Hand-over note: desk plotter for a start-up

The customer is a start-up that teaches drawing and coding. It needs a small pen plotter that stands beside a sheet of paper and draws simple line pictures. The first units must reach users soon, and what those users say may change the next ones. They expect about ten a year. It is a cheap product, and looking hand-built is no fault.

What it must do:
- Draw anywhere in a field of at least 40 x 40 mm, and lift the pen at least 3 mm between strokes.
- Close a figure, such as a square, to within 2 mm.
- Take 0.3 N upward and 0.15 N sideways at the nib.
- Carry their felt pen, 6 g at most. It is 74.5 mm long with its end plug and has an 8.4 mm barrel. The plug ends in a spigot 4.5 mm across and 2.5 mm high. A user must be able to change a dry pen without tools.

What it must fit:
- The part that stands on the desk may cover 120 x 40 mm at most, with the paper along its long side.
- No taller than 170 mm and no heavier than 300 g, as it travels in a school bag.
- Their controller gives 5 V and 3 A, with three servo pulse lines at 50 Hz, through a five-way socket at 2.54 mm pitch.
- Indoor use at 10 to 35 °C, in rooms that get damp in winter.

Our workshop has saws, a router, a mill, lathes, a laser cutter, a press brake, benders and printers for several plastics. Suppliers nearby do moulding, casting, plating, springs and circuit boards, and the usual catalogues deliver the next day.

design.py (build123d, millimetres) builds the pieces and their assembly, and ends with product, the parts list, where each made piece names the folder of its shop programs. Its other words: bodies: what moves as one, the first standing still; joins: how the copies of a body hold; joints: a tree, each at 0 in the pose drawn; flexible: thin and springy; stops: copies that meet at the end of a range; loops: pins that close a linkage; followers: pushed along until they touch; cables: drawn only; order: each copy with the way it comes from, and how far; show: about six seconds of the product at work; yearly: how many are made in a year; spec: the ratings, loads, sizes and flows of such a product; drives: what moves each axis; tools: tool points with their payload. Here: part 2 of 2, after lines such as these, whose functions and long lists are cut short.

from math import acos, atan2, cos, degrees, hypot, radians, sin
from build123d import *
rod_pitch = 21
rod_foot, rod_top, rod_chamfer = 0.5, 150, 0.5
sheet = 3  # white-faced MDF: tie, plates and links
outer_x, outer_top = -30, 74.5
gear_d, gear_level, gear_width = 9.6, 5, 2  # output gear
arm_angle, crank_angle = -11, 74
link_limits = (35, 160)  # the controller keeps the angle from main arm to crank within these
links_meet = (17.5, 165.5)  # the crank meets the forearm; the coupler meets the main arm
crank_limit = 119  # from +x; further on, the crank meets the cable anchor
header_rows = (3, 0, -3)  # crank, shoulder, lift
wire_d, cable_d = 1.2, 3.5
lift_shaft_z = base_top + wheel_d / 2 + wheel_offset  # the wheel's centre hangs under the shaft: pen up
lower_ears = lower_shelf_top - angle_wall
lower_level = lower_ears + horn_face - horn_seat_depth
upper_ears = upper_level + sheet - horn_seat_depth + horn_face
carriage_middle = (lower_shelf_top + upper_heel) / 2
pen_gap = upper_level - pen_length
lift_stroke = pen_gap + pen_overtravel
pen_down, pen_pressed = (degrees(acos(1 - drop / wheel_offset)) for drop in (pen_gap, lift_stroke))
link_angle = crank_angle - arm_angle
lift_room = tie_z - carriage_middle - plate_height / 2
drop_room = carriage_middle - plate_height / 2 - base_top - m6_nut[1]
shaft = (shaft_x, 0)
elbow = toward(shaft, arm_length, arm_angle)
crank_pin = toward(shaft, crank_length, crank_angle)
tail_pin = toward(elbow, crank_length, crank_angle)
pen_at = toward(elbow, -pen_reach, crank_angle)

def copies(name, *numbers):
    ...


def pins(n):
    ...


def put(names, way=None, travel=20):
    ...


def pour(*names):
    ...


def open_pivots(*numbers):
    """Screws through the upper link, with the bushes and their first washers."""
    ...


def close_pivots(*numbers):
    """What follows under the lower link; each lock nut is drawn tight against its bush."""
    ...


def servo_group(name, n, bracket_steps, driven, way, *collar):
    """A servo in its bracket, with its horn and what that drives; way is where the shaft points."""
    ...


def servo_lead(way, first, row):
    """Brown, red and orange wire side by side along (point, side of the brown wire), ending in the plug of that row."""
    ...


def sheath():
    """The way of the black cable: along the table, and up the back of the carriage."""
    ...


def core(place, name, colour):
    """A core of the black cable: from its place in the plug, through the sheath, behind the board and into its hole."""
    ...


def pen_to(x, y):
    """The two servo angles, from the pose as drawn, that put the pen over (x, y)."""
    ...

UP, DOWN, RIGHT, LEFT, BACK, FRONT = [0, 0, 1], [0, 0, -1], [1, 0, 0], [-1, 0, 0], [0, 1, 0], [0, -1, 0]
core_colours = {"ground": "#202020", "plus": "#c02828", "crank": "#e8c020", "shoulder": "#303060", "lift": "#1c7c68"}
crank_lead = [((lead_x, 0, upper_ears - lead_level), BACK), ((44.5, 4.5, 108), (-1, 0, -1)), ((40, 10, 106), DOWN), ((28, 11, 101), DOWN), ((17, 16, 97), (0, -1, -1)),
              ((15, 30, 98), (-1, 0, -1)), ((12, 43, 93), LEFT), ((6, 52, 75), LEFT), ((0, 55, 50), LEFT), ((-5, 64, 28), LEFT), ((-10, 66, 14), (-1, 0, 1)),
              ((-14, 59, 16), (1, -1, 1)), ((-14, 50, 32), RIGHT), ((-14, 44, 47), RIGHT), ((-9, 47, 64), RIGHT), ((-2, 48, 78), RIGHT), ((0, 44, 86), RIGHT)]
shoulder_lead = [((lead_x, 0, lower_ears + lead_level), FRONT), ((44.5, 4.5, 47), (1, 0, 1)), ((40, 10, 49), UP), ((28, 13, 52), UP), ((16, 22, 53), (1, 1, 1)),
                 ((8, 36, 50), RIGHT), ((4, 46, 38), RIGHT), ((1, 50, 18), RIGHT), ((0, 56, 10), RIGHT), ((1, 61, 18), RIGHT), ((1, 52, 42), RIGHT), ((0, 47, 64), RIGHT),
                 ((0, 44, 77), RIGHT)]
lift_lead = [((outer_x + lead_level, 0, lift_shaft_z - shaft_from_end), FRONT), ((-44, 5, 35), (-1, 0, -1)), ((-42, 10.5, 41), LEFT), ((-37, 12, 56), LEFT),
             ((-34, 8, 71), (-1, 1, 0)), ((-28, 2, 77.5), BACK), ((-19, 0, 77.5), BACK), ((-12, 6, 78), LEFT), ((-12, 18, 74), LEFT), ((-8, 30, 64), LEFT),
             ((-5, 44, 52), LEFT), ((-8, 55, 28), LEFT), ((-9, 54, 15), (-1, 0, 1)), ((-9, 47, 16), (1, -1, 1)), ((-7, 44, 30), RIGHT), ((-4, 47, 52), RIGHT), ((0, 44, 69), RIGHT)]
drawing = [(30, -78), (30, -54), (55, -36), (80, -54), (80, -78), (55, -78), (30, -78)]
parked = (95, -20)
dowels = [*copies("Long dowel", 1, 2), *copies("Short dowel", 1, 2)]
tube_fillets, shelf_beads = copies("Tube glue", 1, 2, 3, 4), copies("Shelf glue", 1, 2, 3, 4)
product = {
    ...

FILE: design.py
    "joins": [
        *[[name, "Base-1", "glue"] for name in ("Base facing-1", *copies("Foot", 1, 2))],
        *[[f"Rod sleeve-{n}", f"Guide rod-{n}", "press"] for n in (1, 2)],
        *[["Top tie-1", f"Guide rod-{n}", "glue"] for n in (1, 2)],
        *[[f"Slide tube-{n}", f"Carriage plate-{m}", "glue"] for n in (1, 2) for m in (1, 2)],
        *[[glue, name, "glue"] for n, glue in enumerate(tube_fillets) for name in (f"Slide tube-{n // 2 + 1}", f"Carriage plate-{n % 2 + 1}")],
        *[[name, f"Carriage plate-{n}", "press"] for name in dowels for n in (1, 2)],
        *[[f"Servo shelf-{n}", "Carriage plate-2", "glue"] for n in (1, 2)],
        *[[glue, name, "glue"] for n, glue in enumerate(shelf_beads) for name in (f"Servo shelf-{n // 2 + 1}", "Carriage plate-2")],
        *[[f"Bracket glue-{n}", name, "glue"] for n in (1, 2) for name in ("Inner lift bracket-1", "Carriage plate-1")],
        ["Inner lift bracket-1", "Carriage plate-1", "glue"],
        *[[f"{name}-{n}", bracket, "glue"] for n, bracket in enumerate(("Servo shelf-1", "Servo shelf-2", "Outer lift bracket-1"), 1) for name in ("Servo case", "Glue bead")],
        *[[f"Glue bead-{n}", f"Servo case-{n}", "glue"] for n in (1, 2, 3)],
        *[["Glue collar-1", name, "glue"] for name in ("Servo shelf-1", "Servo case-1")],
        *[["Glue collar-2", name, "glue"] for name in ("Outer lift bracket-1", "Servo case-3")],
        *[[driven, f"{name}-{n}", "glue"] for n, driven in enumerate(("Main arm-1", "Crank-1", "Lift wheel-1"), 1) for name in ("Servo horn", "Horn glue")],
        *[[f"Horn glue-{n}", f"Servo horn-{n}", "glue"] for n in (1, 2, 3)],
        ["Pen plug-1", "Forearm-1", "glue"],  # a dry pen is pulled off its plug
        *[["Board-1", f"Carriage plate-{n}", "glue"] for n in (1, 2)],
        *[["Cable anchor-1", name, "glue"] for name in ("Carriage plate-2", "Board-1")],
        *[[name, "Board-1", "solder"] for n in (1, 2, 3) for name in pins(n)],
        *[[f"Servo plug-{n}", name, "press"] for n in (1, 2, 3) for name in pins(n)],  # sprung contacts, pulled off by hand
        ["Capacitor-1", "Board-1", "solder"],
        *[["Capacitor glue-1", name, "glue"] for name in ("Capacitor-1", "Board-1")],
    ],
    # Each servo has 160 degrees; its range here is what the controller lets it run from this pose. When both arm servos move,
    # the controller also keeps to link_limits, which holds the links apart and the pen clear of base and shelves.
    "joints": [
        {"name": "lift", "type": "slide", "on": "frame", "moves": "carriage", "at": [0, -rod_pitch / 2, carriage_middle], "axis": UP, "range": [-drop_room, lift_room]},
        {"name": "wheel", "type": "hinge", "on": "carriage", "moves": "wheel", "at": [outer_x + gear_level, 0, lift_shaft_z], "axis": LEFT, "range": [-pen_pressed, pen_pressed]},
        {"name": "shoulder", "type": "hinge", "on": "carriage", "moves": "main arm", "at": [*shaft, lower_ears + gear_level], "axis": UP,
         "range": [link_angle - link_limits[1], link_angle - link_limits[0]]},
        {"name": "crank", "type": "hinge", "on": "carriage", "moves": "crank", "at": [*shaft, upper_ears - gear_level], "axis": UP,
         "range": [link_limits[0] - link_angle, crank_limit - crank_angle]},
        {"name": "elbow", "type": "hinge", "on": "main arm", "moves": "forearm", "at": [*elbow, lower_level + sheet / 2], "axis": UP, "range": [meet - link_angle for meet in links_meet]},
        {"name": "crank pin", "type": "hinge", "on": "crank", "moves": "coupler", "at": [*crank_pin, lower_level + sheet / 2], "axis": UP},
    ],
    "stops": [{"joint": "lift", "at": lift_room, "between": ["Carriage plate-1", "Top tie-1"]},
              {"joint": "lift", "at": -drop_room, "between": ["Carriage plate-1", "Rod nut-1"]},
              {"joint": "elbow", "at": links_meet[0] - link_angle, "between": ["Crank-1", "Forearm-1"]},
              {"joint": "elbow", "at": links_meet[1] - link_angle, "between": ["Coupler-1", "Main arm-1"]}],
    "loops": [{"between": ["coupler", "forearm"], "at": [*tail_pin, lower_level + sheet / 2], "axis": UP}],
    "followers": [{"joint": "lift", "between": ["Lift wheel-1", "Base facing-1"], "toward": -1}],
    "drives": [{"joint": joint, "by": [f"Servo case-{n}", f"Servo output-{n}"], "rated": 0.08, "peak": 0.15, "speed": 500, "brake": False}
               for n, joint in enumerate(("shoulder", "crank", "wheel"), 1)],
    "tools": [{"on": "Forearm-1", "at": [*pen_at, pen_gap], "payload_kg": 0.006}],
    # Supply: one rail, 5 V and 3 A, from the controller's supply through the cable plug and the black five-core cable
    #   to the board, where the 1000 uF capacitor buffers it. The supply limits its own current; pulling the plug stops all drives.
    # Crank servo: top header; shoulder servo: middle header; lift servo: bottom header. Each takes 1 A stalled, has its
    #   driver and potentiometer in its case, and a lead of brown (ground), red (5 V) and orange (50 Hz pulses).
    # Each pulse line is a core of the black cable. There is no brake, fan or other sensor.
    "cables": [
        *servo_lead(crank_lead, RIGHT, header_rows[0]),
        *servo_lead(shoulder_lead, RIGHT, header_rows[1]),
        *servo_lead(lift_lead, DOWN, header_rows[2]),
        {"d": cable_d, "finish": "black rubber", "through": sheath()},
        *[core(place, name, colour) for place, (name, colour) in enumerate(core_colours.items(), -2)],
    ],
    "order": [
        put("Base-1"), put("Base facing-1", UP),
        put(copies("Foot", 1, 2), DOWN),
        # Sleeve and bare rod are warmed to 95 C in soapy water and pushed together; the sleeve is lapped once it is cold and dry
        *[step for n in (1, 2) for step in ({"group": f"rod {n}", "steps": [put(f"Guide rod-{n}"), put(f"Rod sleeve-{n}", UP, 130), put(f"Rod nut-{n}", DOWN, 35)]},
                                            put(f"@rod {n}", UP, 30))],
        put(copies("Base nut", 1, 2), DOWN),
        # The plates are glued to the tubes on the finished guide, so that the rods set the tubes' pitch and the close fit runs free
        put(copies("Slide tube", 1, 2), UP, 110),
        put("Top tie-1", UP),
        {"group": "right plate", "steps": [put("Carriage plate-2"), put(dowels, LEFT)]},
        put("@right plate", RIGHT), put("Carriage plate-1", LEFT), pour(*tube_fillets),
        servo_group("lift drive", 3, [put("Inner lift bracket-1"), put("Outer lift bracket-1", LEFT, 30), put(copies("Bracket screw", 1, 2), UP),
                                      put(copies("Bracket nut", 1, 2), DOWN, 45)], "Lift wheel-1", RIGHT, "Glue collar-2"),
        servo_group("shoulder drive", 1, [put("Servo shelf-1")], "Main arm-1", UP, "Glue collar-1"),
        servo_group("crank drive", 2, [put("Servo shelf-2")], "Crank-1", DOWN),
        put("@lift drive", LEFT, 50), put("@shoulder drive", RIGHT, 50), put("@crank drive", RIGHT, 90),
        pour(*copies("Bracket glue", 1, 2), *shelf_beads),
        {"group": "board", "steps": [put("Board-1"), *[put([f"Pin header-{n}", *pins(n)], BACK) for n in (1, 2, 3)], put("Capacitor-1", BACK), pour("Capacitor glue-1")]},
        put("@board", BACK), pour("Cable anchor-1"), put(copies("Servo plug", 1, 2, 3), BACK),
        # Each nylon washer goes in with a film of silicone grease on both faces
        *open_pivots(1), put("Coupler-1", DOWN), *close_pivots(1),
        {"group": "forearm", "steps": [put("Forearm-1"), *open_pivots(2, 3), put(["Pen barrel-1", "Pen plug-1", "Pen nib-1"], DOWN)]},
        put("@forearm", UP),
        *close_pivots(2, 3),
        put("Cable plug-1", UP),
    ],
    "show": [
        {"move": pen_to(*drawing[0]), "seconds": 0.5},
        {"move": {"wheel": pen_down}, "seconds": 0.4},
        *[{"move": pen_to(*point), "seconds": 0.55} for point in drawing[1:]],
        {"move": {"wheel": 0}, "seconds": 0.4},
        {"move": pen_to(*parked), "seconds": 0.8},
        {"move": {"shoulder": 0, "crank": 0}, "seconds": 0.6},
    ],
    "spec": {"grams": 200, "size": [None, None, rod_top], "volts": 5, "watts": 15,
             "work": [{"drive": "wheel", "by": "motor", "out": "lift", "travel": lift_stroke, "newtons": 1.2, "rated": 80}],
             "loads": [{"on": "Pen nib-1", "newtons": 0.3, "way": UP, "at": [*pen_at, pen_gap]},
                       {"on": "Pen nib-1", "newtons": 0.15, "way": RIGHT, "at": [*pen_at, pen_gap]},
                       *[{"joint": joint, "newton_metres": 0.15} for joint in ("shoulder", "crank", "wheel")]]},
}
